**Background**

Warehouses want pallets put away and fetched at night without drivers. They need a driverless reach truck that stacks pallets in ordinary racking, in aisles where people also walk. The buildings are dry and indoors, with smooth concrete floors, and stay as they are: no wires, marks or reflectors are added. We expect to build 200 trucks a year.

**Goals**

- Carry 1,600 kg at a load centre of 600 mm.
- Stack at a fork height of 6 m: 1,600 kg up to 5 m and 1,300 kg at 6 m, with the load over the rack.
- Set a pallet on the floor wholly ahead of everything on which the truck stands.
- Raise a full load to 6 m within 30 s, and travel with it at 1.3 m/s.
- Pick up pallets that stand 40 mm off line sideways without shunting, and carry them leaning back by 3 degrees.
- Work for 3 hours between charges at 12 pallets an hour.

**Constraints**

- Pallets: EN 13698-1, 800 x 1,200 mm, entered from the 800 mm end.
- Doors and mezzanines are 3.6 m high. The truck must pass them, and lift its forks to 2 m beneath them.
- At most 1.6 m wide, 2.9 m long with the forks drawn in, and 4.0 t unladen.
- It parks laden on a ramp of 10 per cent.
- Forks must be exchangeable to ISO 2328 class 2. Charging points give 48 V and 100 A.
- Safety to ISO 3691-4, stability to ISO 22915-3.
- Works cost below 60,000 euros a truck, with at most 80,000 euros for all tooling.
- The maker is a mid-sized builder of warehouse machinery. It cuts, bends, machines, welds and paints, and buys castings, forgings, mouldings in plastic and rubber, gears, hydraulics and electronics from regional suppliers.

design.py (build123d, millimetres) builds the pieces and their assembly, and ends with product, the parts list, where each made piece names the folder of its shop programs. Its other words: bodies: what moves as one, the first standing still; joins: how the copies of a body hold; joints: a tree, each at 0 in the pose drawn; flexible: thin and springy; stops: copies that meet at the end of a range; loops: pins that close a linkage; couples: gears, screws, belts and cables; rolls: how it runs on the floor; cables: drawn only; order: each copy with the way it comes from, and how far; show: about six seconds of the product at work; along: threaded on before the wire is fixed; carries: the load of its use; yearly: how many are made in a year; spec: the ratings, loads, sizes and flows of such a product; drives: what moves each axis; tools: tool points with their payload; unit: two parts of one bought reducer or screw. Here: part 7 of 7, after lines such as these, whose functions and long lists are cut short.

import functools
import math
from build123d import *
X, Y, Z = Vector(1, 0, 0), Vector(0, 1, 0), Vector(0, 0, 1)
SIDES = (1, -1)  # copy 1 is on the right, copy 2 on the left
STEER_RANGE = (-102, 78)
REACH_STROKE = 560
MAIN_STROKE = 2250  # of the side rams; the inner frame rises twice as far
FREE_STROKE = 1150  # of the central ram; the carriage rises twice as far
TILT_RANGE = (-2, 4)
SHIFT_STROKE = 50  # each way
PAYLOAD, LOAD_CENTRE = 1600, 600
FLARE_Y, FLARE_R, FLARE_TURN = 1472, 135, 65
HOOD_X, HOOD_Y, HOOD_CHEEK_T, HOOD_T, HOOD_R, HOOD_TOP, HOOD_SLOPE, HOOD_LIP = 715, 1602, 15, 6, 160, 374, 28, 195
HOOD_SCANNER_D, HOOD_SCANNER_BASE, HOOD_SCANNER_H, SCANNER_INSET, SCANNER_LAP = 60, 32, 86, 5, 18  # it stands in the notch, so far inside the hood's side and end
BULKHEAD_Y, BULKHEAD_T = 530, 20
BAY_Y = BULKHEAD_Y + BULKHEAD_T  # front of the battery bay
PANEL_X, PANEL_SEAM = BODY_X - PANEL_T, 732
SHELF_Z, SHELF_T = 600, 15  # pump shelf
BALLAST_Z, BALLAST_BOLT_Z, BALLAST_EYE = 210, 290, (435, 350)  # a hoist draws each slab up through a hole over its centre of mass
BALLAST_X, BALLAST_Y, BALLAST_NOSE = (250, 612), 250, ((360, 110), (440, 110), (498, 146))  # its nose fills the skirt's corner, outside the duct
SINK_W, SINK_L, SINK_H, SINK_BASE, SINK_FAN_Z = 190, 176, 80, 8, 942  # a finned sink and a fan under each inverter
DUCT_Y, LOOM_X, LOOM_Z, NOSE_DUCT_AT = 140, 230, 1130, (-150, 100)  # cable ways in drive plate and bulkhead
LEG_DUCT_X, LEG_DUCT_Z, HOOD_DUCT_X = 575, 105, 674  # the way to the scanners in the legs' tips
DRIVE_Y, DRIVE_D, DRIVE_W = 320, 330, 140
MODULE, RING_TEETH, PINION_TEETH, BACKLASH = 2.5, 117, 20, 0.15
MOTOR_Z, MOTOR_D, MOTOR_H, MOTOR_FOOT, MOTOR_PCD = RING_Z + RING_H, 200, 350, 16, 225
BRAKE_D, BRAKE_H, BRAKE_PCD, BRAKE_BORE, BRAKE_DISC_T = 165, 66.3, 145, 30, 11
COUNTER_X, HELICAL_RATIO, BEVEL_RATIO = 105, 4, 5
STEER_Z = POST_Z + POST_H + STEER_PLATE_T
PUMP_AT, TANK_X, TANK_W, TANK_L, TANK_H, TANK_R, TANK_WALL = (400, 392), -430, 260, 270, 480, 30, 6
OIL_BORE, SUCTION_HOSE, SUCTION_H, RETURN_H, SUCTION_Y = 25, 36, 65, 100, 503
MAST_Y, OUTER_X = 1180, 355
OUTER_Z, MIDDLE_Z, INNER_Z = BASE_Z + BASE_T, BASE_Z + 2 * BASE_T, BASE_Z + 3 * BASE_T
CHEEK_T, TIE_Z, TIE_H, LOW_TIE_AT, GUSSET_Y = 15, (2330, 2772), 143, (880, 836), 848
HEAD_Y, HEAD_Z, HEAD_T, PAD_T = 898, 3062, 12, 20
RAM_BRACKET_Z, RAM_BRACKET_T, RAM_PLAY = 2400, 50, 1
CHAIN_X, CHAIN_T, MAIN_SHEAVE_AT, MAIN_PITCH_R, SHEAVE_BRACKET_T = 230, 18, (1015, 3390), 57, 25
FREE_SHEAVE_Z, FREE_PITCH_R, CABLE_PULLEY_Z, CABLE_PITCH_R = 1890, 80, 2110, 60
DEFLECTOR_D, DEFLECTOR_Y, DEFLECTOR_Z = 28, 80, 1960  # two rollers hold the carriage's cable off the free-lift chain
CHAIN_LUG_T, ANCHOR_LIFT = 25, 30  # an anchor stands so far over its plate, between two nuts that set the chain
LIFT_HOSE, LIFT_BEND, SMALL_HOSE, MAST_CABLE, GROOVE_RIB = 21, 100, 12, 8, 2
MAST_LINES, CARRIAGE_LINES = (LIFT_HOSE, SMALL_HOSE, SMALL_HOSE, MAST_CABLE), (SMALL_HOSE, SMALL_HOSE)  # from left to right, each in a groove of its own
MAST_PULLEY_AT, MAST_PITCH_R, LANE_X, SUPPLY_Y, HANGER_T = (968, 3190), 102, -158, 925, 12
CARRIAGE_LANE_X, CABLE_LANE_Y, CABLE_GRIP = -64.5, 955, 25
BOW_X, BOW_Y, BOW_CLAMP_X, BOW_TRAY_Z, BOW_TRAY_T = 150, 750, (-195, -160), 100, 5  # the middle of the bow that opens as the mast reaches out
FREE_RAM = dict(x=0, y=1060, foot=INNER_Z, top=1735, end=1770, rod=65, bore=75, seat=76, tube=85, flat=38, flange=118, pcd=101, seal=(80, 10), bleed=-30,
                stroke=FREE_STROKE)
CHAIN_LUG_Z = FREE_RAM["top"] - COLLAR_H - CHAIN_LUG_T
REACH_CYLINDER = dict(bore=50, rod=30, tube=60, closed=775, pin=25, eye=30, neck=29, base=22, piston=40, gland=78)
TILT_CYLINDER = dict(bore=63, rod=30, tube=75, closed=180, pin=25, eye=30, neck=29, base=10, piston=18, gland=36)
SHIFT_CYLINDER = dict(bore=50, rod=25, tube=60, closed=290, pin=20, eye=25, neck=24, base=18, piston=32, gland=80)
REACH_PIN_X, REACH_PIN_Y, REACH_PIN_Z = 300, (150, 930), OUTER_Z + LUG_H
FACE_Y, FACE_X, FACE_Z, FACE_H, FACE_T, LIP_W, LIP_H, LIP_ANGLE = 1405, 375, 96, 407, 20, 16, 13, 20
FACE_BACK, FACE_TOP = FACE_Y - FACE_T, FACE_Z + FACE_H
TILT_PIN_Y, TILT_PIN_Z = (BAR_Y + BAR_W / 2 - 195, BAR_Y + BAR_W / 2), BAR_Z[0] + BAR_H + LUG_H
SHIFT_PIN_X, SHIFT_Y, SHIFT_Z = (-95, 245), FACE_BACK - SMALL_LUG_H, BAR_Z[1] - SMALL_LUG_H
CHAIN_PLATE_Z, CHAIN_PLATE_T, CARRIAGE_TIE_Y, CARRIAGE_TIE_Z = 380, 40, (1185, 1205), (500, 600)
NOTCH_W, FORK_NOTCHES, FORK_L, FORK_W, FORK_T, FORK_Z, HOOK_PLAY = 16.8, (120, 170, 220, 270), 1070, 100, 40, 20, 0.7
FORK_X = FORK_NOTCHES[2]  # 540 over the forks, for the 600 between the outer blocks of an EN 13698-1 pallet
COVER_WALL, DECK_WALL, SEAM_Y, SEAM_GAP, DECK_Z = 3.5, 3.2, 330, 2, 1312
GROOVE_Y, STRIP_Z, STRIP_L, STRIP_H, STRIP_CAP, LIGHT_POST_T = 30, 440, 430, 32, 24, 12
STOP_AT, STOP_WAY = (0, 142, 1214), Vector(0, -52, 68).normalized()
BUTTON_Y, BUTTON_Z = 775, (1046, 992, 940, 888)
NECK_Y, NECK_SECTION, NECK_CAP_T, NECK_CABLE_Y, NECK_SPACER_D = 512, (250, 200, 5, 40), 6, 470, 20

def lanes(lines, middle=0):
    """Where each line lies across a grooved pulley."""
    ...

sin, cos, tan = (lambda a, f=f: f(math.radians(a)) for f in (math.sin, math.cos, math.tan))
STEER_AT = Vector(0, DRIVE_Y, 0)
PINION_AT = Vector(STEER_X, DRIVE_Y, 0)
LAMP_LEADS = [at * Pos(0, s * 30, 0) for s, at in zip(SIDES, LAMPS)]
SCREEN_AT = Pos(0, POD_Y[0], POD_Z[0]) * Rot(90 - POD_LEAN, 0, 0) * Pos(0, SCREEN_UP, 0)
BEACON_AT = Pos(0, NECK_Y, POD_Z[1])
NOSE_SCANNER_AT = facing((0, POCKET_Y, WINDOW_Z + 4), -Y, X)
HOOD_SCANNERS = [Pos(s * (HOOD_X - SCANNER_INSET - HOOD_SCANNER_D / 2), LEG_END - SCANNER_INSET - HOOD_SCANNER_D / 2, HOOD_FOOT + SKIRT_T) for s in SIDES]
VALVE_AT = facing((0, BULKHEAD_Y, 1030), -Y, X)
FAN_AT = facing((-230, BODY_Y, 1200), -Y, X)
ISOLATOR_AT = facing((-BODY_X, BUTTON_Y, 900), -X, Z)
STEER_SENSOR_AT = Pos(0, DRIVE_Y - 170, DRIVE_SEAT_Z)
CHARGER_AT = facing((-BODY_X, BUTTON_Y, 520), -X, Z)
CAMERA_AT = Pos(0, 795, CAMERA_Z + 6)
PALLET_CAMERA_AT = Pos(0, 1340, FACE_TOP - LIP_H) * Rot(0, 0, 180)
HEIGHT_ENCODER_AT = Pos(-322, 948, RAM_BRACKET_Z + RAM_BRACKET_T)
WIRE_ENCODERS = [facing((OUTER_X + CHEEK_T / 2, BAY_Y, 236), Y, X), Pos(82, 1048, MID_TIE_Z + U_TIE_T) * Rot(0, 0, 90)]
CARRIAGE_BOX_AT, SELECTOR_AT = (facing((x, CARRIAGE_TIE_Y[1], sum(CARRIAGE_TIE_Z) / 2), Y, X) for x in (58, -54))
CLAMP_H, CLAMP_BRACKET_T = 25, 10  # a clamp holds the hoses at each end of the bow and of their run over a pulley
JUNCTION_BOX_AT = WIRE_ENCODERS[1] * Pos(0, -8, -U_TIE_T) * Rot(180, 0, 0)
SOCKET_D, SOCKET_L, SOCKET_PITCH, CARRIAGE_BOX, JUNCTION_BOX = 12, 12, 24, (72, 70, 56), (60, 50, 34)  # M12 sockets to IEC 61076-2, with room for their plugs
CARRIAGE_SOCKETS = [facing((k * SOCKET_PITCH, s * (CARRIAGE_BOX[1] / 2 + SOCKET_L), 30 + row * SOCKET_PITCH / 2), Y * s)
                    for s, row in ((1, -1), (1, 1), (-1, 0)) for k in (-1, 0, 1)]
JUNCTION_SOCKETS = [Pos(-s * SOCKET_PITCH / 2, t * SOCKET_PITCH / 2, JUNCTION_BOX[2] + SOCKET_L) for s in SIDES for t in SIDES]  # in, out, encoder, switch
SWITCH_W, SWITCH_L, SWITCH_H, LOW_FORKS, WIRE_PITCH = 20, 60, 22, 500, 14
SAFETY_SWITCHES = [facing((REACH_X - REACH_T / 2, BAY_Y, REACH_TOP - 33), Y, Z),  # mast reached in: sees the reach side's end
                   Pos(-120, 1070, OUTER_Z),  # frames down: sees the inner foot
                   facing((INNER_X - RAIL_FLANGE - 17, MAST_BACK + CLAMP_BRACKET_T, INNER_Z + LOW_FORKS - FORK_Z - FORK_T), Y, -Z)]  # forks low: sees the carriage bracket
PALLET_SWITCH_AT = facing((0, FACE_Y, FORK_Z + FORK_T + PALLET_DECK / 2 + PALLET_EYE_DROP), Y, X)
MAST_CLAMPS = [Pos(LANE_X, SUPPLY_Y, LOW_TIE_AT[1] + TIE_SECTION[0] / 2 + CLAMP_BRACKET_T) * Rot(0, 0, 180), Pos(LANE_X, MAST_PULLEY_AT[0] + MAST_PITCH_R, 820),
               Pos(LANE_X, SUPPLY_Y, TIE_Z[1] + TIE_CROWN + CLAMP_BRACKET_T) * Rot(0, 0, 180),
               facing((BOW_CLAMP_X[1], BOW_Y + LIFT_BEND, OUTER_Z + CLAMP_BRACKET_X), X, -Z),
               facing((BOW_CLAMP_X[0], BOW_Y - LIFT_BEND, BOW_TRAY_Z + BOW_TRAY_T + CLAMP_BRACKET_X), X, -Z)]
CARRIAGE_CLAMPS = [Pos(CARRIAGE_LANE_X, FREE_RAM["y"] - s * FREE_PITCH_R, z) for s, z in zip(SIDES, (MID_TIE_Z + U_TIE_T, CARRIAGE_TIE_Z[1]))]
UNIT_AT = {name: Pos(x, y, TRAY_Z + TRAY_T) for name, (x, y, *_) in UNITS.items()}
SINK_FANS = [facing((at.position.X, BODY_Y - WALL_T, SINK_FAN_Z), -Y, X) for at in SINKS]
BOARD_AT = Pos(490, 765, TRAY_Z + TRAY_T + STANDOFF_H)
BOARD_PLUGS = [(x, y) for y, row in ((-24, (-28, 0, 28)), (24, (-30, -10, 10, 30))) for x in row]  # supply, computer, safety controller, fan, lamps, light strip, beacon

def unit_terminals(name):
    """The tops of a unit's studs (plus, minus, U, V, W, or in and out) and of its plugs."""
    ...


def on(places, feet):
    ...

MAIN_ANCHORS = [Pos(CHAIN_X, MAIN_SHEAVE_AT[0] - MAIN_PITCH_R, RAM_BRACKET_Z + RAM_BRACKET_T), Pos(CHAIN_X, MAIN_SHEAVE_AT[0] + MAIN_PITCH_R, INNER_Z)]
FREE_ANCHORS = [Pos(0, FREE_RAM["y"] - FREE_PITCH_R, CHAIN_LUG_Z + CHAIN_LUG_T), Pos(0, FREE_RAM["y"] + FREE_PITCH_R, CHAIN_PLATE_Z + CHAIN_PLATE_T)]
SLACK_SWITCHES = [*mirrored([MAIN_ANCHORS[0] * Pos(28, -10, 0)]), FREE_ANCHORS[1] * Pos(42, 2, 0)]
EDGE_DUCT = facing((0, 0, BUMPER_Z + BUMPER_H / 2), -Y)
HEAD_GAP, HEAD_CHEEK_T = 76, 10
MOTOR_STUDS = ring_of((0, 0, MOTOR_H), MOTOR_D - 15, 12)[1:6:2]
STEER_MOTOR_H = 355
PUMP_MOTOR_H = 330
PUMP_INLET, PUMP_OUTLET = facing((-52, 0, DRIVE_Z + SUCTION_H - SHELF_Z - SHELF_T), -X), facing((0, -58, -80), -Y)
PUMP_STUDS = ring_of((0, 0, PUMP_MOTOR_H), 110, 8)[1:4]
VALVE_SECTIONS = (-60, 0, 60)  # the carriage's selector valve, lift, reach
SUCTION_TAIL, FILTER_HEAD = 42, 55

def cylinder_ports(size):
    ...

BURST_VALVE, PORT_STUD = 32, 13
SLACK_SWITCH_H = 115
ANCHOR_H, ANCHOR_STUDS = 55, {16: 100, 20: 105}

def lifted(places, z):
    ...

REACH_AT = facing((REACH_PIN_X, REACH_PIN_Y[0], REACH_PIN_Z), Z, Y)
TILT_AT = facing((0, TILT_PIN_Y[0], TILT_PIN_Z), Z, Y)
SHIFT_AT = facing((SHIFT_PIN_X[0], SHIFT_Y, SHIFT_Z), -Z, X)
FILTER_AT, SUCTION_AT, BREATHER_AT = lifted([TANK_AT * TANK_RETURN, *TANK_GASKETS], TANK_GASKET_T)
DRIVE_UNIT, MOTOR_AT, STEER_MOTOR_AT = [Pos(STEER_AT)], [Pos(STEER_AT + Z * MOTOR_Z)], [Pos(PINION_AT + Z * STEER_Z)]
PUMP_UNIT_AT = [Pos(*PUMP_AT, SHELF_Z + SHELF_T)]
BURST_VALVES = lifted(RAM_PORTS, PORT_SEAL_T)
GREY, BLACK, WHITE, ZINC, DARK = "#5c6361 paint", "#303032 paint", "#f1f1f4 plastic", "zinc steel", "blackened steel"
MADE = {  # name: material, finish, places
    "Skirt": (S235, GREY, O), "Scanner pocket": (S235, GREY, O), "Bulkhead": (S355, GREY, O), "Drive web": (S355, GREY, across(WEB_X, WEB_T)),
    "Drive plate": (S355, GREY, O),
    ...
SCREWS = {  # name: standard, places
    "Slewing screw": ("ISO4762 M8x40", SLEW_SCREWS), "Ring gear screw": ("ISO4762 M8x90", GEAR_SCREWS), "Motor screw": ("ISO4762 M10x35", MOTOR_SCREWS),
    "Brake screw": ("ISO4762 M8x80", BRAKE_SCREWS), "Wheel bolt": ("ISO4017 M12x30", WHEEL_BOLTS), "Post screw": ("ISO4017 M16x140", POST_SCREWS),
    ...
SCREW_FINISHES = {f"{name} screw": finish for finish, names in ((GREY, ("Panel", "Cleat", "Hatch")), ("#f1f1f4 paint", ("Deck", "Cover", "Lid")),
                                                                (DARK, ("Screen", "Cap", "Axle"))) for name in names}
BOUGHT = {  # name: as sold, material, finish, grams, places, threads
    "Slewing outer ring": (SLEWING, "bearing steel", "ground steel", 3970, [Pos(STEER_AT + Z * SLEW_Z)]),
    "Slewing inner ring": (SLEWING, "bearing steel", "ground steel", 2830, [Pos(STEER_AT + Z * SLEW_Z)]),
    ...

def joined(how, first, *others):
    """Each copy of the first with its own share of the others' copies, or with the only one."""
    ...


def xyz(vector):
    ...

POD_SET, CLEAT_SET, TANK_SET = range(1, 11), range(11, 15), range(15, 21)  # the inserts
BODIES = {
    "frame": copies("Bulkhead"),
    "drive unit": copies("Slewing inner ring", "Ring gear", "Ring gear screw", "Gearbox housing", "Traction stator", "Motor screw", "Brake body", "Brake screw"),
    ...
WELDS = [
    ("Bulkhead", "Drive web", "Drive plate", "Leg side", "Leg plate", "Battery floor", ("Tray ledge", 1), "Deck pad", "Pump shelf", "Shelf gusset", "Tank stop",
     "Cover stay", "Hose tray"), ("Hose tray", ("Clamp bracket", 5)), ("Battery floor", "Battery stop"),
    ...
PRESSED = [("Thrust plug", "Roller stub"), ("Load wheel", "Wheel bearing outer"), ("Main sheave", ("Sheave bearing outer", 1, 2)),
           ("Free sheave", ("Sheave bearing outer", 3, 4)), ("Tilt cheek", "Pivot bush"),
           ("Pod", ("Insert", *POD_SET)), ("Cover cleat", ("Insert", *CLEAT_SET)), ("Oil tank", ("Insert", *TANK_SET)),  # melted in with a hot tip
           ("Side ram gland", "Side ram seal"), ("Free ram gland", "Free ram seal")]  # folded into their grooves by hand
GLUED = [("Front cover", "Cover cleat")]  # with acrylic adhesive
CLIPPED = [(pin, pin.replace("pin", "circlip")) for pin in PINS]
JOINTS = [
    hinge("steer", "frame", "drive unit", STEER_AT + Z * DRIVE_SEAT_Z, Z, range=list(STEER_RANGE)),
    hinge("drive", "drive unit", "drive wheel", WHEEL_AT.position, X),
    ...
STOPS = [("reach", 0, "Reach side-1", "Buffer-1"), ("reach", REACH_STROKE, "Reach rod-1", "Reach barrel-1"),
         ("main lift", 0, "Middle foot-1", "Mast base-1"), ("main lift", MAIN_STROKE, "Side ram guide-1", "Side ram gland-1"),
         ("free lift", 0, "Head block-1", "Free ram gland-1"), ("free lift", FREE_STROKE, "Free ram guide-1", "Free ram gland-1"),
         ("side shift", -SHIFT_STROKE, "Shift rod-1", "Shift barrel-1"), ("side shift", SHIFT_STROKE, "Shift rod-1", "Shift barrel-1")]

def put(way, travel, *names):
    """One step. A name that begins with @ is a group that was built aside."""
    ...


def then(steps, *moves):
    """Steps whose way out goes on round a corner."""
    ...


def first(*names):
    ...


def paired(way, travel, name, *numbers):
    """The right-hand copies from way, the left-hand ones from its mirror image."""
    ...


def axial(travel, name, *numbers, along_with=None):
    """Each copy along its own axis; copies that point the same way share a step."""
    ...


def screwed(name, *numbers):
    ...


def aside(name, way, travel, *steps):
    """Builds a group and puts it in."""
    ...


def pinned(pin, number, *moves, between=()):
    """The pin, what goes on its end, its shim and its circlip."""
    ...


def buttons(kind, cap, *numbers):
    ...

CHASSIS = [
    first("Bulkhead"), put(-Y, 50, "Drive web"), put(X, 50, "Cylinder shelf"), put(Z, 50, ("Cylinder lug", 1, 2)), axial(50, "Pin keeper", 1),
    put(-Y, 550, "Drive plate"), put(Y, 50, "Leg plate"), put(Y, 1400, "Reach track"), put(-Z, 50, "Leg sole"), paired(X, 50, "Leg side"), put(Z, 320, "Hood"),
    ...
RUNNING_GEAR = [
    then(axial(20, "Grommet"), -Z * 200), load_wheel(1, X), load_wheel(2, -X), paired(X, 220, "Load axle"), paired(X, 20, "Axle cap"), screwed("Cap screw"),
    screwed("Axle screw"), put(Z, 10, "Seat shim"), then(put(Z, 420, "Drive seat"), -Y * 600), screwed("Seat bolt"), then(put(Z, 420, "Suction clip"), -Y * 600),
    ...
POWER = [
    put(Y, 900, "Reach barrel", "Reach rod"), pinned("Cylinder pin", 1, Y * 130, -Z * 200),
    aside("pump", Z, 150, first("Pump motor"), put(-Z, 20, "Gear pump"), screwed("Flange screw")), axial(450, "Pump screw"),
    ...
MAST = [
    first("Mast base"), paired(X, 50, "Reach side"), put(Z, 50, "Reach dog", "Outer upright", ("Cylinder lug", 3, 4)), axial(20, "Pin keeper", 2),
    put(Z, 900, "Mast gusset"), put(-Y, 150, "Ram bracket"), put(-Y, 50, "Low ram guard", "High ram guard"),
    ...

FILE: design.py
COVERS = [
    put(-Y, 100, "Nose scanner", "Nose scanner window"), screwed("Scanner screw"), put(Y, 100, "Hood scanner", "Hood scanner window"), screwed("Shelf screw"),
    put(-Y, 2000, "Safety edge"), screwed("Edge screw"), axial(22, "Cover buffer"),
    aside("front cover", -Y, 400, first("Front cover"), put(Y, 150, "Cover cleat"), axial(10, "Insert", *CLEAT_SET), buttons("Stop", "head", 1),
          put(-Y, 40, "Light strip"), axial(20, "Corner lamp"), screwed("Light screw"), axial(14, "Lamp nut")), axial(10, "Cover sleeve"), screwed("Cover screw"),
    put(Z, 250, "Deck"), axial(10, "Deck sleeve"), screwed("Deck screw"), paired(X, 50, "Side panel"), screwed("Cleat screw"),
    aside("control strip", X, 60, first("Control strip"), buttons("Stop", "head", 2), buttons("Push", "cap"), axial(25, "Key switch", along_with="Key switch barrel"),
          axial(-20, "Key contacts")),
    aside("charging strip", -X, 60, first("Charging strip"), buttons("Stop", "head", 3), axial(30, "Charging contacts"), screwed("Charger screw"),
          axial(12, "Charger nut"), axial(25, "Isolator handle"), axial(-20, "Isolator")), screwed("Panel screw"),
    aside("neck", Z, 50, first("Neck cap"), put(-Z, 20, "Neck spacer"), put(-Z, 80, "Neck")),
    aside("pod", Z, 50, first("Pod"), axial(10, "Insert", *POD_SET), then(axial(90, "Pod sleeve"), Y * 300)), axial(420, "Neck screw"), axial(20, "Screen"),
    screwed("Screen screw"), put(Z, 20, "Beacon base", "Beacon lens"), screwed("Beacon screw"), axial(20, "Pod lid"), screwed("Lid screw")]
# Each weldment is painted before anything is fitted to it, and chains, hoses and looms go in before the covers
ORDER = sum([*CHASSIS, *RUNNING_GEAR, *POWER, aside("mast", Y, 1450, *MAST), pinned("Cylinder pin", 2, Z * 350, X * 500), put(Z, 20, "Reach stop"),
             screwed("Stop screw", 1, 2), *COVERS], [])


# ---- Cables, hoses and chains

def lead(d, finish, *corners, bend=None):
    """A run through corners, bent at a little over three diameters unless a radius is given. A body's name holds for the corners after it."""
    body, points, bend = "frame", [], bend or 3.3 * d
    for corner in corners:
        if isinstance(corner, str):
            body = corner
        else:
            points.append((body, Vector(corner)))
    ways = [(b[1] - a[1]).normalized() for a, b in zip(points, points[1:])]
    through = [(*points[0], ways[0])]
    for (body, at), before, after in zip(points[1:], ways, ways[1:]):
        setback = bend * tan(before.get_angle(after) / 2)
        if setback < 0.5:
            through.append((body, at, after))
        else:
            middle = (after - before).normalized() * bend * (1 / cos(before.get_angle(after) / 2) - 1)
            through += [(body, at - before * setback, before), (body, at + middle, (before + after).normalized()), (body, at + after * setback, after)]
    return {"d": d, "finish": finish, "through": [[body, xyz(at), xyz(way)] for body, at, way in [*through, (*points[-1], ways[-1])]]}


def over_sheave(x, y, z, r):
    """Corners that take a run up one side of a sheave and down the other."""
    return [(x, y - r * cos(a) / cos(15), z + r * sin(a) / cos(15)) for a in range(15, 180, 30)]


def stud(name, k):
    return UNIT_AT[name].position + unit_terminals(name)[0][k]


def plug(name, k=0):
    return UNIT_AT[name].position + unit_terminals(name)[1][k]


def up(point, z):
    """From a terminal straight up."""
    return [point, (*tuple(point)[:2], z)]


def arch(d, finish, a, b, z):
    return lead(d, finish, *up(a, z), *up(b, z)[::-1], bend=3.1 * d)


def to_bay(terminal, side, dx, z):
    """From a terminal on the tray through a hole of the bulkhead into the drive bay."""
    x = side * LOOM_X + dx
    return [*up(terminal, z), (x, BAY_Y + 25, z), (x, BULKHEAD_Y - 130, z)]


def down_duct(side, dx, dy, z):
    return [(side * REACH_PIN_X + dx, DUCT_Y + dy, h) for h in (960, z)]


def valve_port(section, side):
    return (VALVE_AT * Pos(VALVE_SECTIONS[section], side * 20, 100)).position


def from_valve(section, side, d, way):
    port = valve_port(section, side)
    return [port, port - Y * (3.3 * d + 2), (way * (REACH_PIN_X - 55), port.Y - 3.3 * d - 2, port.Z)]


def to_mast(line):
    """Down the left duct and under the battery, where a bow lies on its tray between two clamps, and opens as the mast reaches out."""
    offset = lanes(MAST_LINES)[line]
    moving, fixed = (at.position + Z * offset for at in MAST_CLAMPS[3:])
    bow = [Vector(BOW_X + x, BOW_Y + y, fixed.Z) for _, y, x in over_sheave(0, 0, 0, LIFT_BEND + 1)]
    return [*down_duct(-1, 0, offset, fixed.Z), (-REACH_PIN_X, fixed.Y, fixed.Z), fixed + X * 40, *bow[:3], "mast", *bow[3:], moving + X * 40]


def bow_end(line, x):
    return x, BOW_Y + LIFT_BEND, MAST_CLAMPS[3].position.Z + lanes(MAST_LINES)[line]

def up_mast(line, start, end):
    """Up the outer frame from one height, over the pulley on the middle frame, and down the inner frame to the other."""
    x, clamp = lanes(MAST_LINES, LANE_X)[line], MAST_CLAMPS[2].position.Z + CLAMP_H
    return [(x, SUPPLY_Y, start), (x, SUPPLY_Y, clamp + 20), "middle frame", (x, MAST_PULLEY_AT[0] - MAST_PITCH_R, MAST_PULLEY_AT[1] - 16),
            *over_sheave(x, *MAST_PULLEY_AT, MAST_PITCH_R), "inner frame", *((x, MAST_CLAMPS[1].position.Y, z) for z in (MAST_CLAMPS[1].position.Z + CLAMP_H, end))]


def carriage_hose(k):
    """From the valve block over both pulleys to the selector valve."""
    x, (rear, front) = lanes(CARRIAGE_LINES, CARRIAGE_LANE_X)[k], (at.position for at in CARRIAGE_CLAMPS)
    return lead(SMALL_HOSE, HOSE, *from_valve(0, SIDES[k], SMALL_HOSE, -1), *to_mast(1 + k), bow_end(1 + k, 15 * k - 230), *up_mast(1 + k, 560, 700), (x, rear.Y, 700),
                (x, rear.Y, rear.Z + CLAMP_H), "ram head", *over_sheave(x, FREE_RAM["y"], FREE_SHEAVE_Z, FREE_PITCH_R), "carriage", (x, front.Y, front.Z + CLAMP_H),
                (x, front.Y, UNDER_TIE), *from_selector(x, 1232, UNDER_TIE)[::-1])


def from_selector(x, y, z):
    return up((x, y, SELECTOR_AT.position.Z - 40), z)


def plugged(socket, length=50):
    """From a socket straight out through its plug."""
    return [socket.position, (socket * Pos(0, 0, length)).position]


def from_forks(socket, x, *start):
    """From a sensor in front of the shifter plate through its window to the carriage's box."""
    return lead(4, SIGNAL, "forks", *start, (x, FACE_Y + 16, 236), (x, FACE_BACK - 20, 236), "tilt frame", (x, 1272, 236), (x, 1272, 400), "carriage",
                *plugged(socket)[::-1])


def cylinder_port(at, size, k):
    return (at * Pos(cylinder_ports(size)[k], 0, size["tube"] / 2 + 10)).position


def board_plug(k):
    return (BOARD_AT * Pos(*BOARD_PLUGS[k], 12)).position


HOSE, CHAIN, SIGNAL, PLUS, MINUS, PHASE = "black rubber", "blackened steel", "#38383a plastic", "#c0281e plastic", "black plastic", "#e8741c plastic"
ANCHOR_Y, UNDER_TIE, CHAIN_END = MAIN_ANCHORS[0].position.Y, CARRIAGE_TIE_Z[0] - 42, ANCHOR_LIFT + ANCHOR_H
CABLE_FALL_Y, CABLE_SPREAD = CARRIAGE_TIE_Y[0] - CABLE_GRIP, DEFLECTOR_Y + (DEFLECTOR_D + MAST_CABLE) / 2 + 0.5
TRACTION_UNIT, PUMP_UNIT, STEERING_UNIT, SAFETY = "Traction inverter", "Pump inverter", "Steering controller", "Safety controller"
SOCKET = Vector(-606, 0, 830)  # the top of the battery's sockets
ISOLATOR_STUDS = Vector(SOCKET.X, BUTTON_Y - 34, ISOLATOR_AT.position.Z)
SLACK_HEADS = [at.position + Z * SLACK_SWITCH_H for at in SLACK_SWITCHES]
TILT_PORTS = [cylinder_port(TILT_AT, TILT_CYLINDER, k) for k in (0, 1)]
SHIFT_PORTS = [cylinder_port(SHIFT_AT, SHIFT_CYLINDER, k) for k in (0, 1)]
REACH_PORTS = [cylinder_port(REACH_AT, REACH_CYLINDER, k) for k in (0, 1)]
RIGHT_PORT, LEFT_PORT, FREE_PORT = (at.position for at in lifted(BURST_VALVES, BURST_VALVE / 2))
JUNCTION, FREE_ENCODER = HEIGHT_ENCODER_AT.position, WIRE_ENCODERS[1].position
BOX, TEE = on([CARRIAGE_BOX_AT], CARRIAGE_SOCKETS), on([JUNCTION_BOX_AT], JUNCTION_SOCKETS)
REACHED_IN, FRAMES_DOWN, FORKS_LOW = (at.position for at in lifted(SAFETY_SWITCHES, SWITCH_H / 2))
TANK_TAIL, PUMP_PORTS = (SUCTION_AT * Pos(0, 0, SUCTION_TAIL)).position, [at.position for at in on(PUMP_UNIT_AT, [PUMP_INLET, PUMP_OUTLET])]
OVER_MOTOR = MOTOR_Z + MOTOR_H + 117
STOP_BACK = Vector(STOP_AT) - STOP_WAY * (COVER_WALL + 44)

# Rails
#   48 V, 500 A: battery plus > lockable isolator (two leads of 50 mm2), where it parts into two branches, each with a minus lead of its own:
#     220 A: 300 A fuse > contactor > traction inverter (50 mm2) > 40 A fuse > steering controller (10 mm2);
#     280 A while lifting: 300 A fuse > pump contactor > pump inverter (50 mm2). A copper bar of 25 x 5 links each fuse to its contactor.
#   48 V, 10 A: isolator > 15 A fuse > key switch > converter, and the key inputs of the three drives. These keep their logic alive through a stop,
#     and charge their capacitors; the contactors close only after they report that.
#   48 V, 100 A: charging contacts > battery, switched by the battery's own protection.
#   24 V, 12 A: converter > the safety controller's outputs (6 A), and > lamp board, which fuses it for computer, safety controller, fans, lamps, light strip and beacon.
# Drives
#   Traction motor (200 A) and pump motor (280 A): three phases of 35 mm2 from their inverters; steering motor (18 A): three phases of 4 mm2 and an encoder cable from its controller.
#   Encoder and temperature sensor of the traction motor: one cable from the traction inverter. The valve coils' returns and the pump's encoder: from the pump inverter.
#   The selector valve on the carriage (0.85 A) sends the third section's oil to tilt or side shift, and is switched by the 2 A output of the carriage's box.
#   One CAN line links battery, inverters, steering controller and computer.
# Sensors
#   The mast's loom brings 24 V, two Ethernet lines, a CAN line and four safety cores to the terminals on the height encoder; at the computer, CAN and safety cores branch off
#   to the safety controller. The mast's camera, two slack-chain switches and the frames-down switch join at those terminals.
#   A hybrid sheave cable (24 V in 2 x 1 mm2, an Ethernet pair, a CAN pair, two safety cores) goes on to the junction box on the inner frame, where the free lift's encoder
#   and the forks-low switch plug in, and from there to the carriage's box (1.5 A in all). That is an Ethernet node with a socket each for the pallet camera, the selector
#   valve, the stroke sensors of tilt and side shift, both fork tips, the pallet switch (seated within 50 of the shanks; present within 300) and a slack-chain switch.
#   Reach, main lift and free lift are each measured by two wires. The safety controller reads both, and checks them against each other (10 mm) and against the axis's switch:
#   mast reached in, frames down, forks low. If they disagree, as with a broken wire, it takes the mast as out and high, and allows only lowering, reaching in and creeping.
#   Three scanners, the safety edge, three stop buttons, the push buttons, the load pressure sensor, the traction encoder's second channel and the tooth sensor at the ring gear
#   go to it too. It limits the speed by reach, load and fork height, sets the scanners' fields by these, speed and steering angle, and stops lift and reach at the load chart.
# Stop
#   Each drive has two ways off: one channel opens both contactors, whose mirror contacts are read back before each start; the other opens the drives' safe torque off inputs.
#   The spring brake and the valve coils take their 24 V from the safety controller through both channels, so they close even if a contactor has welded.
CABLES = [
    *(lead(CHAIN_T - 2, CHAIN, "mast", (x, ANCHOR_Y, RAM_BRACKET_Z + RAM_BRACKET_T + CHAIN_END), "middle frame", *over_sheave(x, *MAIN_SHEAVE_AT, MAIN_PITCH_R),
           "inner frame", (x, MAIN_SHEAVE_AT[0] + MAIN_PITCH_R, INNER_Z + CHAIN_END)) for s in SIDES for x in (s * (CHAIN_X - 7), s * (CHAIN_X + 7))),
    *(lead(CHAIN_T, CHAIN, "inner frame", FREE_ANCHORS[0].position + (x, 0, CHAIN_END), "ram head", *over_sheave(x, FREE_RAM["y"], FREE_SHEAVE_Z, FREE_PITCH_R),
           "carriage", FREE_ANCHORS[1].position + (x, 0, CHAIN_END)) for x in (-19, 0, 19)),
    # oil: suction, pressure, return, reach, lift, tilt, side shift
    lead(SUCTION_HOSE, HOSE, TANK_TAIL, TANK_TAIL + X * 35, *((x, SUCTION_Y, TANK_TAIL.Z) for x in (-115, 135)), PUMP_PORTS[0] - X * 90, PUMP_PORTS[0]),
    lead(18, HOSE, PUMP_PORTS[1], PUMP_PORTS[1] - Y * 64, PUMP_PORTS[1] - (200, 64, 0), (200, 480, 1030), (100, 480, 1030)),
    lead(18, HOSE, (-100, 460, 1040), (-200, 460, 1040), *up((FILTER_AT * Pos(0, 0, FILTER_HEAD)).position, 1040)[::-1]),
    lead(12, HOSE, *from_valve(2, 1, 12, 1), *down_duct(1, -15, -20, 245), *up(REACH_PORTS[0], 245)[::-1]),
    lead(12, HOSE, *from_valve(2, -1, 12, 1), *down_duct(1, -20, 20, 200), (REACH_PIN_X - 22, 600, 200), (REACH_PIN_X, 720, 235), *up(REACH_PORTS[1], 235)[::-1]),
    lead(LIFT_HOSE, HOSE, valve_port(1, 1), valve_port(1, 1) - Y * 70, *to_mast(0), bow_end(0, LEFT_PORT.X), LEFT_PORT - Y * BURST_VALVE / 2, bend=LIFT_BEND),
    lead(14, HOSE, "mast", *((s * x, RIGHT_PORT.Y - dy, RIGHT_PORT.Z) for s in SIDES for x, dy in ((RIGHT_PORT.X - BURST_VALVE / 2, 0), (215, 0), (140, 45))[::s]),
         bend=LIFT_BEND),
    lead(LIFT_HOSE, HOSE, "mast", *up(LEFT_PORT + Z * BURST_VALVE / 2, 230), *up_mast(0, 560, FREE_PORT.Z), FREE_PORT - X * 50, FREE_PORT - X * BURST_VALVE / 2,
         bend=LIFT_BEND),
    carriage_hose(0), carriage_hose(1),
    lead(8, HOSE, "carriage", *from_selector(-96, 1245, 400), "tilt frame", (-96, 1245, 250), *up(SHIFT_PORTS[0], 250)[::-1]),
    lead(8, HOSE, "carriage", *from_selector(-36, 1222, 445), (SHIFT_PORTS[1].X, 1240, 400), "tilt frame", (SHIFT_PORTS[1].X, 1240, 250), *up(SHIFT_PORTS[1], 250)[::-1]),
    lead(8, HOSE, "carriage", *from_selector(-26, 1250, 345), "tilt barrel", *up(TILT_PORTS[0], 345)[::-1]),
    lead(8, HOSE, "carriage", *from_selector(-8, TILT_PORTS[1].Y, 450), "tilt barrel", *up(TILT_PORTS[1], 360)[::-1]),
    # 48 V
    *(lead(14, PLUS, *up(SOCKET + (10 * s, 662, 0), ISOLATOR_STUDS.Z - 18), ISOLATOR_STUDS + (10 * s, 0, -18)) for s in SIDES),
    *(lead(14, PLUS, ISOLATOR_STUDS + (10 * s, 0, 18), *up(ISOLATOR_STUDS + (10 * s, -52, 18), 1115), *up(terminal, 1115)[::-1])
      for s, terminal in zip(SIDES, (stud("Fuse holder", 0), stud("Pump fuse", 1)))),
    arch(5, "copper", stud("Fuse holder", 1), stud("Contactor", 1), 1130), arch(5, "copper", stud("Pump fuse", 0), stud("Pump contactor", 0), 1130),
    arch(14, PLUS, stud("Contactor", 0), stud(TRACTION_UNIT, 0), 1165), arch(14, PLUS, stud("Pump contactor", 1), stud(PUMP_UNIT, 0), 1240),
    *(lead(14, MINUS, *up(SOCKET + (10 * s, 612, 0), z), *up(stud(name, 1), z)[::-1]) for s, name, z in ((-1, TRACTION_UNIT, 1190), (1, PUMP_UNIT, 1210))),
    arch(7, PLUS, stud(TRACTION_UNIT, 0), stud("Steering fuse", 0), 1228), arch(7, PLUS, stud("Steering fuse", 1), stud(STEERING_UNIT, 0), 1100),
    arch(7, MINUS, stud(TRACTION_UNIT, 1), stud(STEERING_UNIT, 1), 1256), arch(5, PLUS, stud("Pump fuse", 1), stud("Converter fuse", 1), 1195),
    *(lead(5, PLUS, (598 + 16 * k, BUTTON_Y - 15, BUTTON_Z[-1]), *up((598 + 16 * k, 705, BUTTON_Z[-1]), 1195), *up(terminal, 1195)[::-1])
      for k, terminal in enumerate((stud("Converter fuse", 0), stud("Converter", 1)))),
    *(arch(4, PLUS, stud("Converter", 1), plug(name), 1170) for name in (TRACTION_UNIT, PUMP_UNIT, STEERING_UNIT)),
    arch(5, MINUS, stud(STEERING_UNIT, 1), stud("Converter", 0), 1100),
    *(lead(9, colour, CHARGER_AT.position + (25, 0, 8 * s), (-572 + 8 * s, BUTTON_Y, 520 + 8 * s), (-572 + 8 * s, 680, 650), (-572 + 8 * s, 680, 760))
      for s, colour in zip(SIDES, (PLUS, MINUS))),
    # motors
    *(lead(12, PHASE, *up(stud(TRACTION_UNIT, 2 + k), 1150), (-LOOM_X - 40 + 16 * k, BULKHEAD_Y + 20, 1150), (-LOOM_X - 40 + 16 * k, DRIVE_Y + 14 * k - 14, 1150),
           (0, DRIVE_Y + 14 * k - 14, 1190), (0, DRIVE_Y + 14 * k - 14, 1090), "drive unit", *up((MOTOR_AT[0] * top * Pos(0, 0, 28)).position, OVER_MOTOR - 30)[::-1])
               for k, top in enumerate(MOTOR_STUDS)),
    *(lead(12, PHASE, *up(stud(PUMP_UNIT, 2 + k), 1150 + 14 * k), (LOOM_X - 20, stud(PUMP_UNIT, 2).Y, 1150 + 14 * k), (LOOM_X - 20, 450, 1150 + 14 * k),
           *up((PUMP_UNIT_AT[0] * top * Pos(0, 0, 28)).position, 1100)[::-1]) for k, top in enumerate(PUMP_STUDS)),
    *(lead(5, PHASE, *to_bay(stud(STEERING_UNIT, 2 + k), -1, 40, 1118 + 6 * k), *up(PINION_AT + (6 * k - 6, 0, STEER_Z + STEER_MOTOR_H), 1080)[::-1])
      for k in range(3)),
    lead(6, SIGNAL, *to_bay(plug(STEERING_UNIT, 1), -1, 50, 1138), *up(PINION_AT + (0, 15, STEER_Z + STEER_MOTOR_H), 1080)[::-1]),
    lead(8, SIGNAL, *to_bay(plug(TRACTION_UNIT, 1), -1, 15, 1135), (0, DRIVE_Y - 28, 1180), (0, DRIVE_Y - 28, 1090), "drive unit",
         *up(STEER_AT + (0, -92, MOTOR_Z + MOTOR_H), OVER_MOTOR)[::-1]),
    lead(8, SIGNAL, *to_bay(plug(PUMP_UNIT, 1), -1, 28, 1132)[:3], (-LOOM_X + 28, 505, 1132), (-150, 505, 1060), (-100, 505, 1060)),
    lead(6, SIGNAL, *to_bay(plug(PUMP_UNIT, 1), 1, -40, 1130), *up(Vector(*PUMP_AT, SHELF_Z + SHELF_T + PUMP_MOTOR_H), 1060)[::-1]),
    # CAN and 24 V
    lead(5, SIGNAL, *up(SOCKET + Y * 637, 1145), (-560, 700, 1145), *up(plug(TRACTION_UNIT), 1145)[::-1]),
    arch(5, SIGNAL, plug(TRACTION_UNIT), plug(PUMP_UNIT), 1128), arch(5, SIGNAL, plug(PUMP_UNIT), plug(STEERING_UNIT), 1128),
    arch(5, SIGNAL, plug(STEERING_UNIT), plug("Computer"), 1105), arch(5, SIGNAL, plug("Computer", 3), plug(SAFETY), 1105),
    arch(6, SIGNAL, plug("Converter"), board_plug(0), 1115), arch(5, SIGNAL, board_plug(1), plug("Computer", 3), 1095),
    arch(5, SIGNAL, board_plug(2), plug(SAFETY, 1), 1105), arch(6, SIGNAL, plug("Converter"), plug(SAFETY, 3), 1125),
    lead(4, SIGNAL, *up(board_plug(3), 1180), (-100, 800, 1180), (-140, 827, 1180), (FAN_AT * Pos(60, -20, 13)).position),
    lead(4, SIGNAL, *up(board_plug(3), 1090), (592, 690, 1090), (592, 690, SINK_FAN_Z), (500, 690, SINK_FAN_Z), (100, 823, SINK_FAN_Z),
         (SINK_FANS[1] * Pos(40, 0, 13)).position),
    lead(4, SIGNAL, *((at * Pos(40 * s, 0, 13)).position for s, at in zip(SIDES, SINK_FANS))),
    # lights and screen
    *(lead(4, SIGNAL, *to_bay(board_plug(4), s, 0, 1120), *down_duct(s, 25 * s, -20, 392), (s * BALLAST_NOSE[0][0], 90, 392), (s * BALLAST_NOSE[1][0], 94, 400),
           (at * Pos(0, 0, -26)).position, at.position) for s, at in zip(SIDES, LAMP_LEADS)),
    lead(4, SIGNAL, *to_bay(board_plug(5), 1, -5, 1125), (100, 120, 1000), (100, 116, STRIP_Z + 60), (0, 116, STRIP_Z + 60), (0, GROOVE_Y, STRIP_Z + 60)),
    lead(4, SIGNAL, *to_bay(board_plug(6), 1, 0, 1190)[:3], (LOOM_X, NECK_CABLE_Y, 1190), (6, NECK_CABLE_Y, 1230), (6, NECK_CABLE_Y, 1500), (0, NECK_Y, 1620),
         BEACON_AT.position),
    lead(8, SIGNAL, *to_bay(plug("Computer", 1), 1, 12, 1180)[:3], (LOOM_X + 12, NECK_CABLE_Y, 1180), (-3, NECK_CABLE_Y, 1215), (-3, NECK_CABLE_Y, 1515),
         SCREEN_AT.position),
    # the stop circuit: coils and mirror contacts, safe torque off, brake, traction encoder, valve supply and load pressure, tooth sensor, buttons, scanners and edge
    *(arch(6, SIGNAL, plug(SAFETY, 3), plug(name), 1205) for name in ("Contactor", "Pump contactor")),
    *(arch(5, SIGNAL, plug(SAFETY), plug(name, 1), 1185) for name in (TRACTION_UNIT, PUMP_UNIT, STEERING_UNIT)),
    *(lead(6, SIGNAL, *to_bay(plug(SAFETY, k), 1, -45, 1150 + 7 * k), (x, DRIVE_Y - 28, 1180), (x, DRIVE_Y - 28, 1090), "drive unit", *up(STEER_AT + end, OVER_MOTOR)[::-1])
      for k, x, end in ((3, 9, (30, -60, MOTOR_Z + MOTOR_H + BRAKE_H)), (1, 16, (16, -91, MOTOR_Z + MOTOR_H)))),
    lead(6, SIGNAL, *to_bay(plug(SAFETY, 3), 1, -55, 1112)[:3], (LOOM_X - 55, 505, 1112), (135, 505, 1062), (100, 505, 1062)),
    lead(5, SIGNAL, *to_bay(plug(SAFETY, 1), 1, 10, 1105), (130, 150, 1000), STEER_SENSOR_AT.position + (130, 0, 30), STEER_SENSOR_AT.position + (30, 0, 30)),
    lead(5, SIGNAL, *to_bay(plug(SAFETY, 2), 1, 25, 1140), (120, 230, 1120), STOP_BACK - STOP_WAY * 45, STOP_BACK),
    *(lead(5, SIGNAL, (606, BUTTON_Y - 15, z), (606, 730 - 6 * k, z), (606, 730 - 6 * k, 1110), *up(plug(SAFETY, 2), 1110)[::-1]) for k, z in enumerate(BUTTON_Z[:-1])),
    lead(5, SIGNAL, (44 - PANEL_X, BUTTON_Y, BUTTON_Z[0]), (-560, BUTTON_Y, BUTTON_Z[0]), (-560, 795, 1145), (300, 795, 1145), *up(plug(SAFETY, 2), 1145)[::-1]),
    *(lead(6, SIGNAL, *to_bay(plug(SAFETY, 1), 1, 35 + 7 * k, 1115), (NOSE_DUCT_AT[0] + 7 * k, NOSE_DUCT_AT[1], 1000),
           (NOSE_DUCT_AT[0] + 7 * k, NOSE_DUCT_AT[1], (end + way * 50).Z), end + way * 50, end)
      for k, (end, way) in enumerate(((EDGE_DUCT.position, Y), ((NOSE_SCANNER_AT * Pos(0, 82, 22)).position, Z)))),
    *(lead(5, SIGNAL, *to_bay(plug(SAFETY, 1), s, 50 * s, 1125), *down_duct(s, 36 * s, 0, BALLAST_Z - 15), (s * 450, 200, 190), (s * LEG_DUCT_X, 420, LEG_DUCT_Z),
           (s * LEG_DUCT_X, FLARE_Y, LEG_DUCT_Z), (s * HOOD_DUCT_X, HOOD_Y - 14, LEG_DUCT_Z), (s * HOOD_DUCT_X, at.position.Y - HOOD_SCANNER_D / 2 + 1, LEG_DUCT_Z))
      for s, at in zip(SIDES, HOOD_SCANNERS)),
    # encoders, cameras and switches, and the encoders' wires, of which 800, 2,600 and 1,540 mm are drawn out at most
    lead(5, SIGNAL, *to_bay(plug("Computer", 2), 1, 20, 1125), *down_duct(1, 0, -25, 215), (REACH_PIN_X + 14, 240, 205), (REACH_PIN_X + 14, BAY_Y + 35, 205),
         WIRE_ENCODERS[0].position + (-30, 35, -12)),
    lead(4, SIGNAL, *to_bay(plug(SAFETY, 1), 1, 28, 1132), *down_duct(1, 8, -30, 197), *((REACH_PIN_X + 32, y, 197) for y in (240, REACHED_IN.Y)),
         (REACHED_IN.X - SWITCH_W / 2, REACHED_IN.Y, 197)),
    lead(10, SIGNAL, *to_bay(plug("Computer", 2), -1, -15, 1122), *to_mast(3), bow_end(3, -250), (JUNCTION.X, JUNCTION.Y, 600), JUNCTION),
    arch(6, SIGNAL, plug("Computer", 2), plug(SAFETY, 1), 1135),
    lead(4, SIGNAL, "mast", FRAMES_DOWN - Y * SWITCH_W / 2, *((x, JUNCTION.Y + 8, FRAMES_DOWN.Z) for x in (FRAMES_DOWN.X, JUNCTION.X)), JUNCTION + Y * 8),
    lead(6, SIGNAL, "mast", JUNCTION + (0, -30, 60), (JUNCTION.X, 880, JUNCTION.Z + 60), (0, 880, JUNCTION.Z + 60), (0, CAMERA_AT.position.Y + 28, JUNCTION.Z + 60)),
    lead(4, SIGNAL, "mast", SLACK_HEADS[0] - (0, 9, 85), (SLACK_HEADS[0].X, 895, JUNCTION.Z + 30), (JUNCTION.X + 15, 895, JUNCTION.Z + 30), JUNCTION + (15, -30, 30)),
    lead(4, SIGNAL, "mast", *up(SLACK_HEADS[1], JUNCTION.Z + 150), JUNCTION + (28, 0, 150)),
    lead(MAST_CABLE, SIGNAL, "mast", JUNCTION + (28, -20, 220), JUNCTION + (60, -20, 220), (-190, 903, JUNCTION.Z + 220), (-131, 903, JUNCTION.Z + 220),
         *up_mast(3, 2740, 760), (FREE_ENCODER.X - 160, 1000, 760), (FREE_ENCODER.X, 980, 900), *plugged(TEE[0], 130)[::-1]),
    lead(5, SIGNAL, "inner frame", *plugged(TEE[2]), *up(plugged(TEE[2])[1] + X * 34, FREE_ENCODER.Z + 35), FREE_ENCODER + (30, SOCKET_PITCH / 2, 35)),
    lead(4, SIGNAL, "inner frame", *plugged(TEE[3], 130), FORKS_LOW - (110, 50, 0), FORKS_LOW - X * 40, FORKS_LOW - X * SWITCH_W / 2),
    lead(MAST_CABLE, SIGNAL, "inner frame", *plugged(TEE[1], 60),
         *up((0, CABLE_LANE_Y, TEE[1].position.Z - 60), CHAIN_LUG_Z + CHAIN_END), "ram head", (0, FREE_RAM["y"] - CABLE_SPREAD, DEFLECTOR_Z + 2),
         *over_sheave(0, FREE_RAM["y"], CABLE_PULLEY_Z, CABLE_PITCH_R), (0, FREE_RAM["y"] + CABLE_SPREAD, DEFLECTOR_Z + 2), "carriage",
         *up((0, CABLE_FALL_Y, CARRIAGE_TIE_Z[1]), BOX[0].position.Z - 60), *plugged(BOX[0], 60)[::-1]),
    lead(5, SIGNAL, "carriage", *plugged(BOX[1]), "tilt barrel", *((x, BOX[1].position.Y, TILT_PIN_Z) for x in (BOX[1].position.X, TILT_CYLINDER["tube"] / 2))),
    lead(5, SIGNAL, "carriage", *plugged(BOX[2]), (105, BOX[2].position.Y, SHIFT_Z), "shift barrel", (105, SHIFT_Y - SHIFT_CYLINDER["tube"] / 2, SHIFT_Z)),
    *(from_forks(BOX[4 + s], s * 90, (s * (FORK_X - FORK_W / 2), FACE_Y + 16, 236)) for s in SIDES),
    from_forks(BOX[4], 97, *up(PALLET_SWITCH_AT.position + (0, 16, 20), 236)),
    lead(5, SIGNAL, "carriage", *plugged(BOX[6]), *up((SELECTOR_AT * Pos(0, -70, 35)).position, plugged(BOX[6])[1].Z)[::-1]),
    lead(6, SIGNAL, "carriage", *up(BOX[7].position, 665), (0, 1275, 665), "forks", (0, 1280, 540), (PALLET_CAMERA_AT * Pos(0, 28, 50)).position),
    lead(4, SIGNAL, "carriage", *plugged(BOX[8]), *up(SLACK_HEADS[2], plugged(BOX[8])[1].Z)[::-1]),
    *(wire for apart in (0, WIRE_PITCH) for wire in (
        lead(1, "steel", WIRE_ENCODERS[0].position + (0, 60, apart), "mast", (OUTER_X + CHEEK_T / 2, GUSSET_Y, WIRE_ENCODERS[0].position.Z + apart)),
        lead(1, "steel", "mast", JUNCTION + (-25, apart, 265), "middle frame", (JUNCTION.X - 25, JUNCTION.Y + apart, HEAD_Z)),
        lead(1, "steel", "inner frame", FREE_ENCODER + (-20, apart - 20, 60),
             "ram head", (HEAD_GAP / 2 + HEAD_CHEEK_T + 0.5, FREE_RAM["y"] - 70 + apart, FREE_RAM["end"] + 60))))]

product = {
    "name": "Driverless reach stacker, 1,600 kg",
    "yearly": 200,
    "pieces": {
        **{name: {"folder": name.lower().replace(" ", "_"), "material": material, "finish": finish} for name, (material, finish, _) in MADE.items()},
        **{name: {"bought": standard, "finish": SCREW_FINISHES.get(name, ZINC)} for name, (standard, _) in SCREWS.items()},
        **{name: {"bought": sold, "material": material, "finish": finish, "grams": grams, **({"threads": threads[0]} if threads else {}),
                  **({"flexible": True} if name.endswith(("circlip", "back-up ring")) else {})}
           for name, (sold, material, finish, grams, _, *threads) in BOUGHT.items()}},
    "bodies": BODIES,
    "joins": [join for how, rows in (("weld", WELDS), ("press", PRESSED), ("glue", GLUED), ("snap", CLIPPED)) for row in rows for join in joined(how, *row)],
    "joints": JOINTS,
    "stops": [{"joint": joint, "at": at, "between": pair} for joint, at, *pair in STOPS],
    "loops": [{"between": ["reach rod", "mast"], "at": [REACH_PIN_X, REACH_PIN_Y[1], REACH_PIN_Z], "axis": [1, 0, 0]},
              {"between": ["tilt rod", "tilt frame"], "at": [0, TILT_PIN_Y[1], TILT_PIN_Z], "axis": [1, 0, 0]},
              {"between": ["shift rod", "forks"], "at": [SHIFT_PIN_X[1], SHIFT_Y, SHIFT_Z], "axis": [0, 0, 1]}],
    "couples": [
        {"follows": "countershaft", "drive": "drive", "ratio": BEVEL_RATIO, "between": ["Gearbox countershaft-1", "Gearbox output-1"], "unit": True},
        {"follows": "rotor", "drive": "countershaft", "ratio": -HELICAL_RATIO, "between": ["Gearbox input-1", "Gearbox countershaft-1"], "unit": True},
        {"follows": "pinion", "drive": "steer", "ratio": -RING_TEETH / PINION_TEETH, "between": ["Steering pinion-1", "Ring gear-1"]},
        {"follows": "inner lift", "drive": "main lift", "ratio": 1, "cable": True},
        {"follows": "carriage lift", "drive": "free lift", "ratio": 2, "cable": True}],
    "rolls": {"along": [0, 1, 0], "wheels": [["drive", "Drive tyre-1"], ["right wheel", "Load tyre-1"], ["left wheel", "Load tyre-2"]], "driven_by": "drive"},

    "drives": [  # the cylinders' forces are their areas at 160 bar (working) and 175 bar (relief); their "brake" is the valve block's lock valves
        {"joint": "steer", "by": ["Steering motor-1", "Steering shaft-1"], "rated": 900, "peak": 1800, "speed": 30},
        {"joint": "drive", "by": ["Traction stator-1", "Traction rotor-1"], "rated": 500, "peak": 1200, "speed": 520, "brake": True},
        {"joint": "reach", "by": ["Reach barrel-1", "Reach rod-1"], "rated": 20100, "peak": 22000, "speed": 120, "brake": True},
        {"joint": "main lift", "by": ["Side ram barrel-1", "Side ram rod-1"], "rated": 50900, "peak": 55600, "speed": 125, "brake": True},
        {"joint": "free lift", "by": ["Free ram barrel-1", "Free ram rod-1"], "rated": 53000, "peak": 58000, "speed": 150, "brake": True},
        {"joint": "tilt", "by": ["Tilt barrel-1", "Tilt rod-1"], "rated": 18900, "peak": 20600, "speed": 2, "brake": True},
        {"joint": "side shift", "by": ["Shift barrel-1", "Shift rod-1"], "rated": 23500, "peak": 25700, "speed": 50, "brake": True}],
    "tools": [{"on": "Fork-1", "at": [0, FACE_Y + FORK_T + LOAD_CENTRE, FORK_Z + FORK_T], "payload_kg": PAYLOAD}],
    "carries": [{"on": ["Fork-1", "Fork-2"], "newtons": round(9.81 * PAYLOAD)}],
    "cables": CABLES,
    "order": ORDER,
    "show": [
        {"move": {"drive": -200, "free lift": FREE_STROKE}, "seconds": 1.6}, {"move": {"main lift": MAIN_STROKE / 2, "side shift": SHIFT_STROKE}, "seconds": 1.3},
        {"move": {"reach": REACH_STROKE}, "seconds": 0.9}, {"move": {"main lift": MAIN_STROKE / 2 + 50, "tilt": TILT_RANGE[1]}, "seconds": 0.5},
        {"move": {"reach": 0, "side shift": 0}, "seconds": 0.9}, {"move": {"main lift": 0}, "seconds": 1}, {"move": {"free lift": 200, "drive": 0}, "seconds": 1.2},
        {"move": {"steer": STEER_RANGE[1]}, "seconds": 0.8}],
    "spec": {"grams": 3050000,
             "volts": 48,
             "flows": [{"of": "oil", "bar": 0, "in": xyz((FILTER_AT * Pos(0, 0, FILTER_HEAD - 5)).position), "out": xyz(TANK_TAIL - X * 5), "bore": OIL_BORE}],
             "loads": [{"in": f"{kind} ram barrel-1", "bar": 175} for kind in ("Side", "Free")]}}
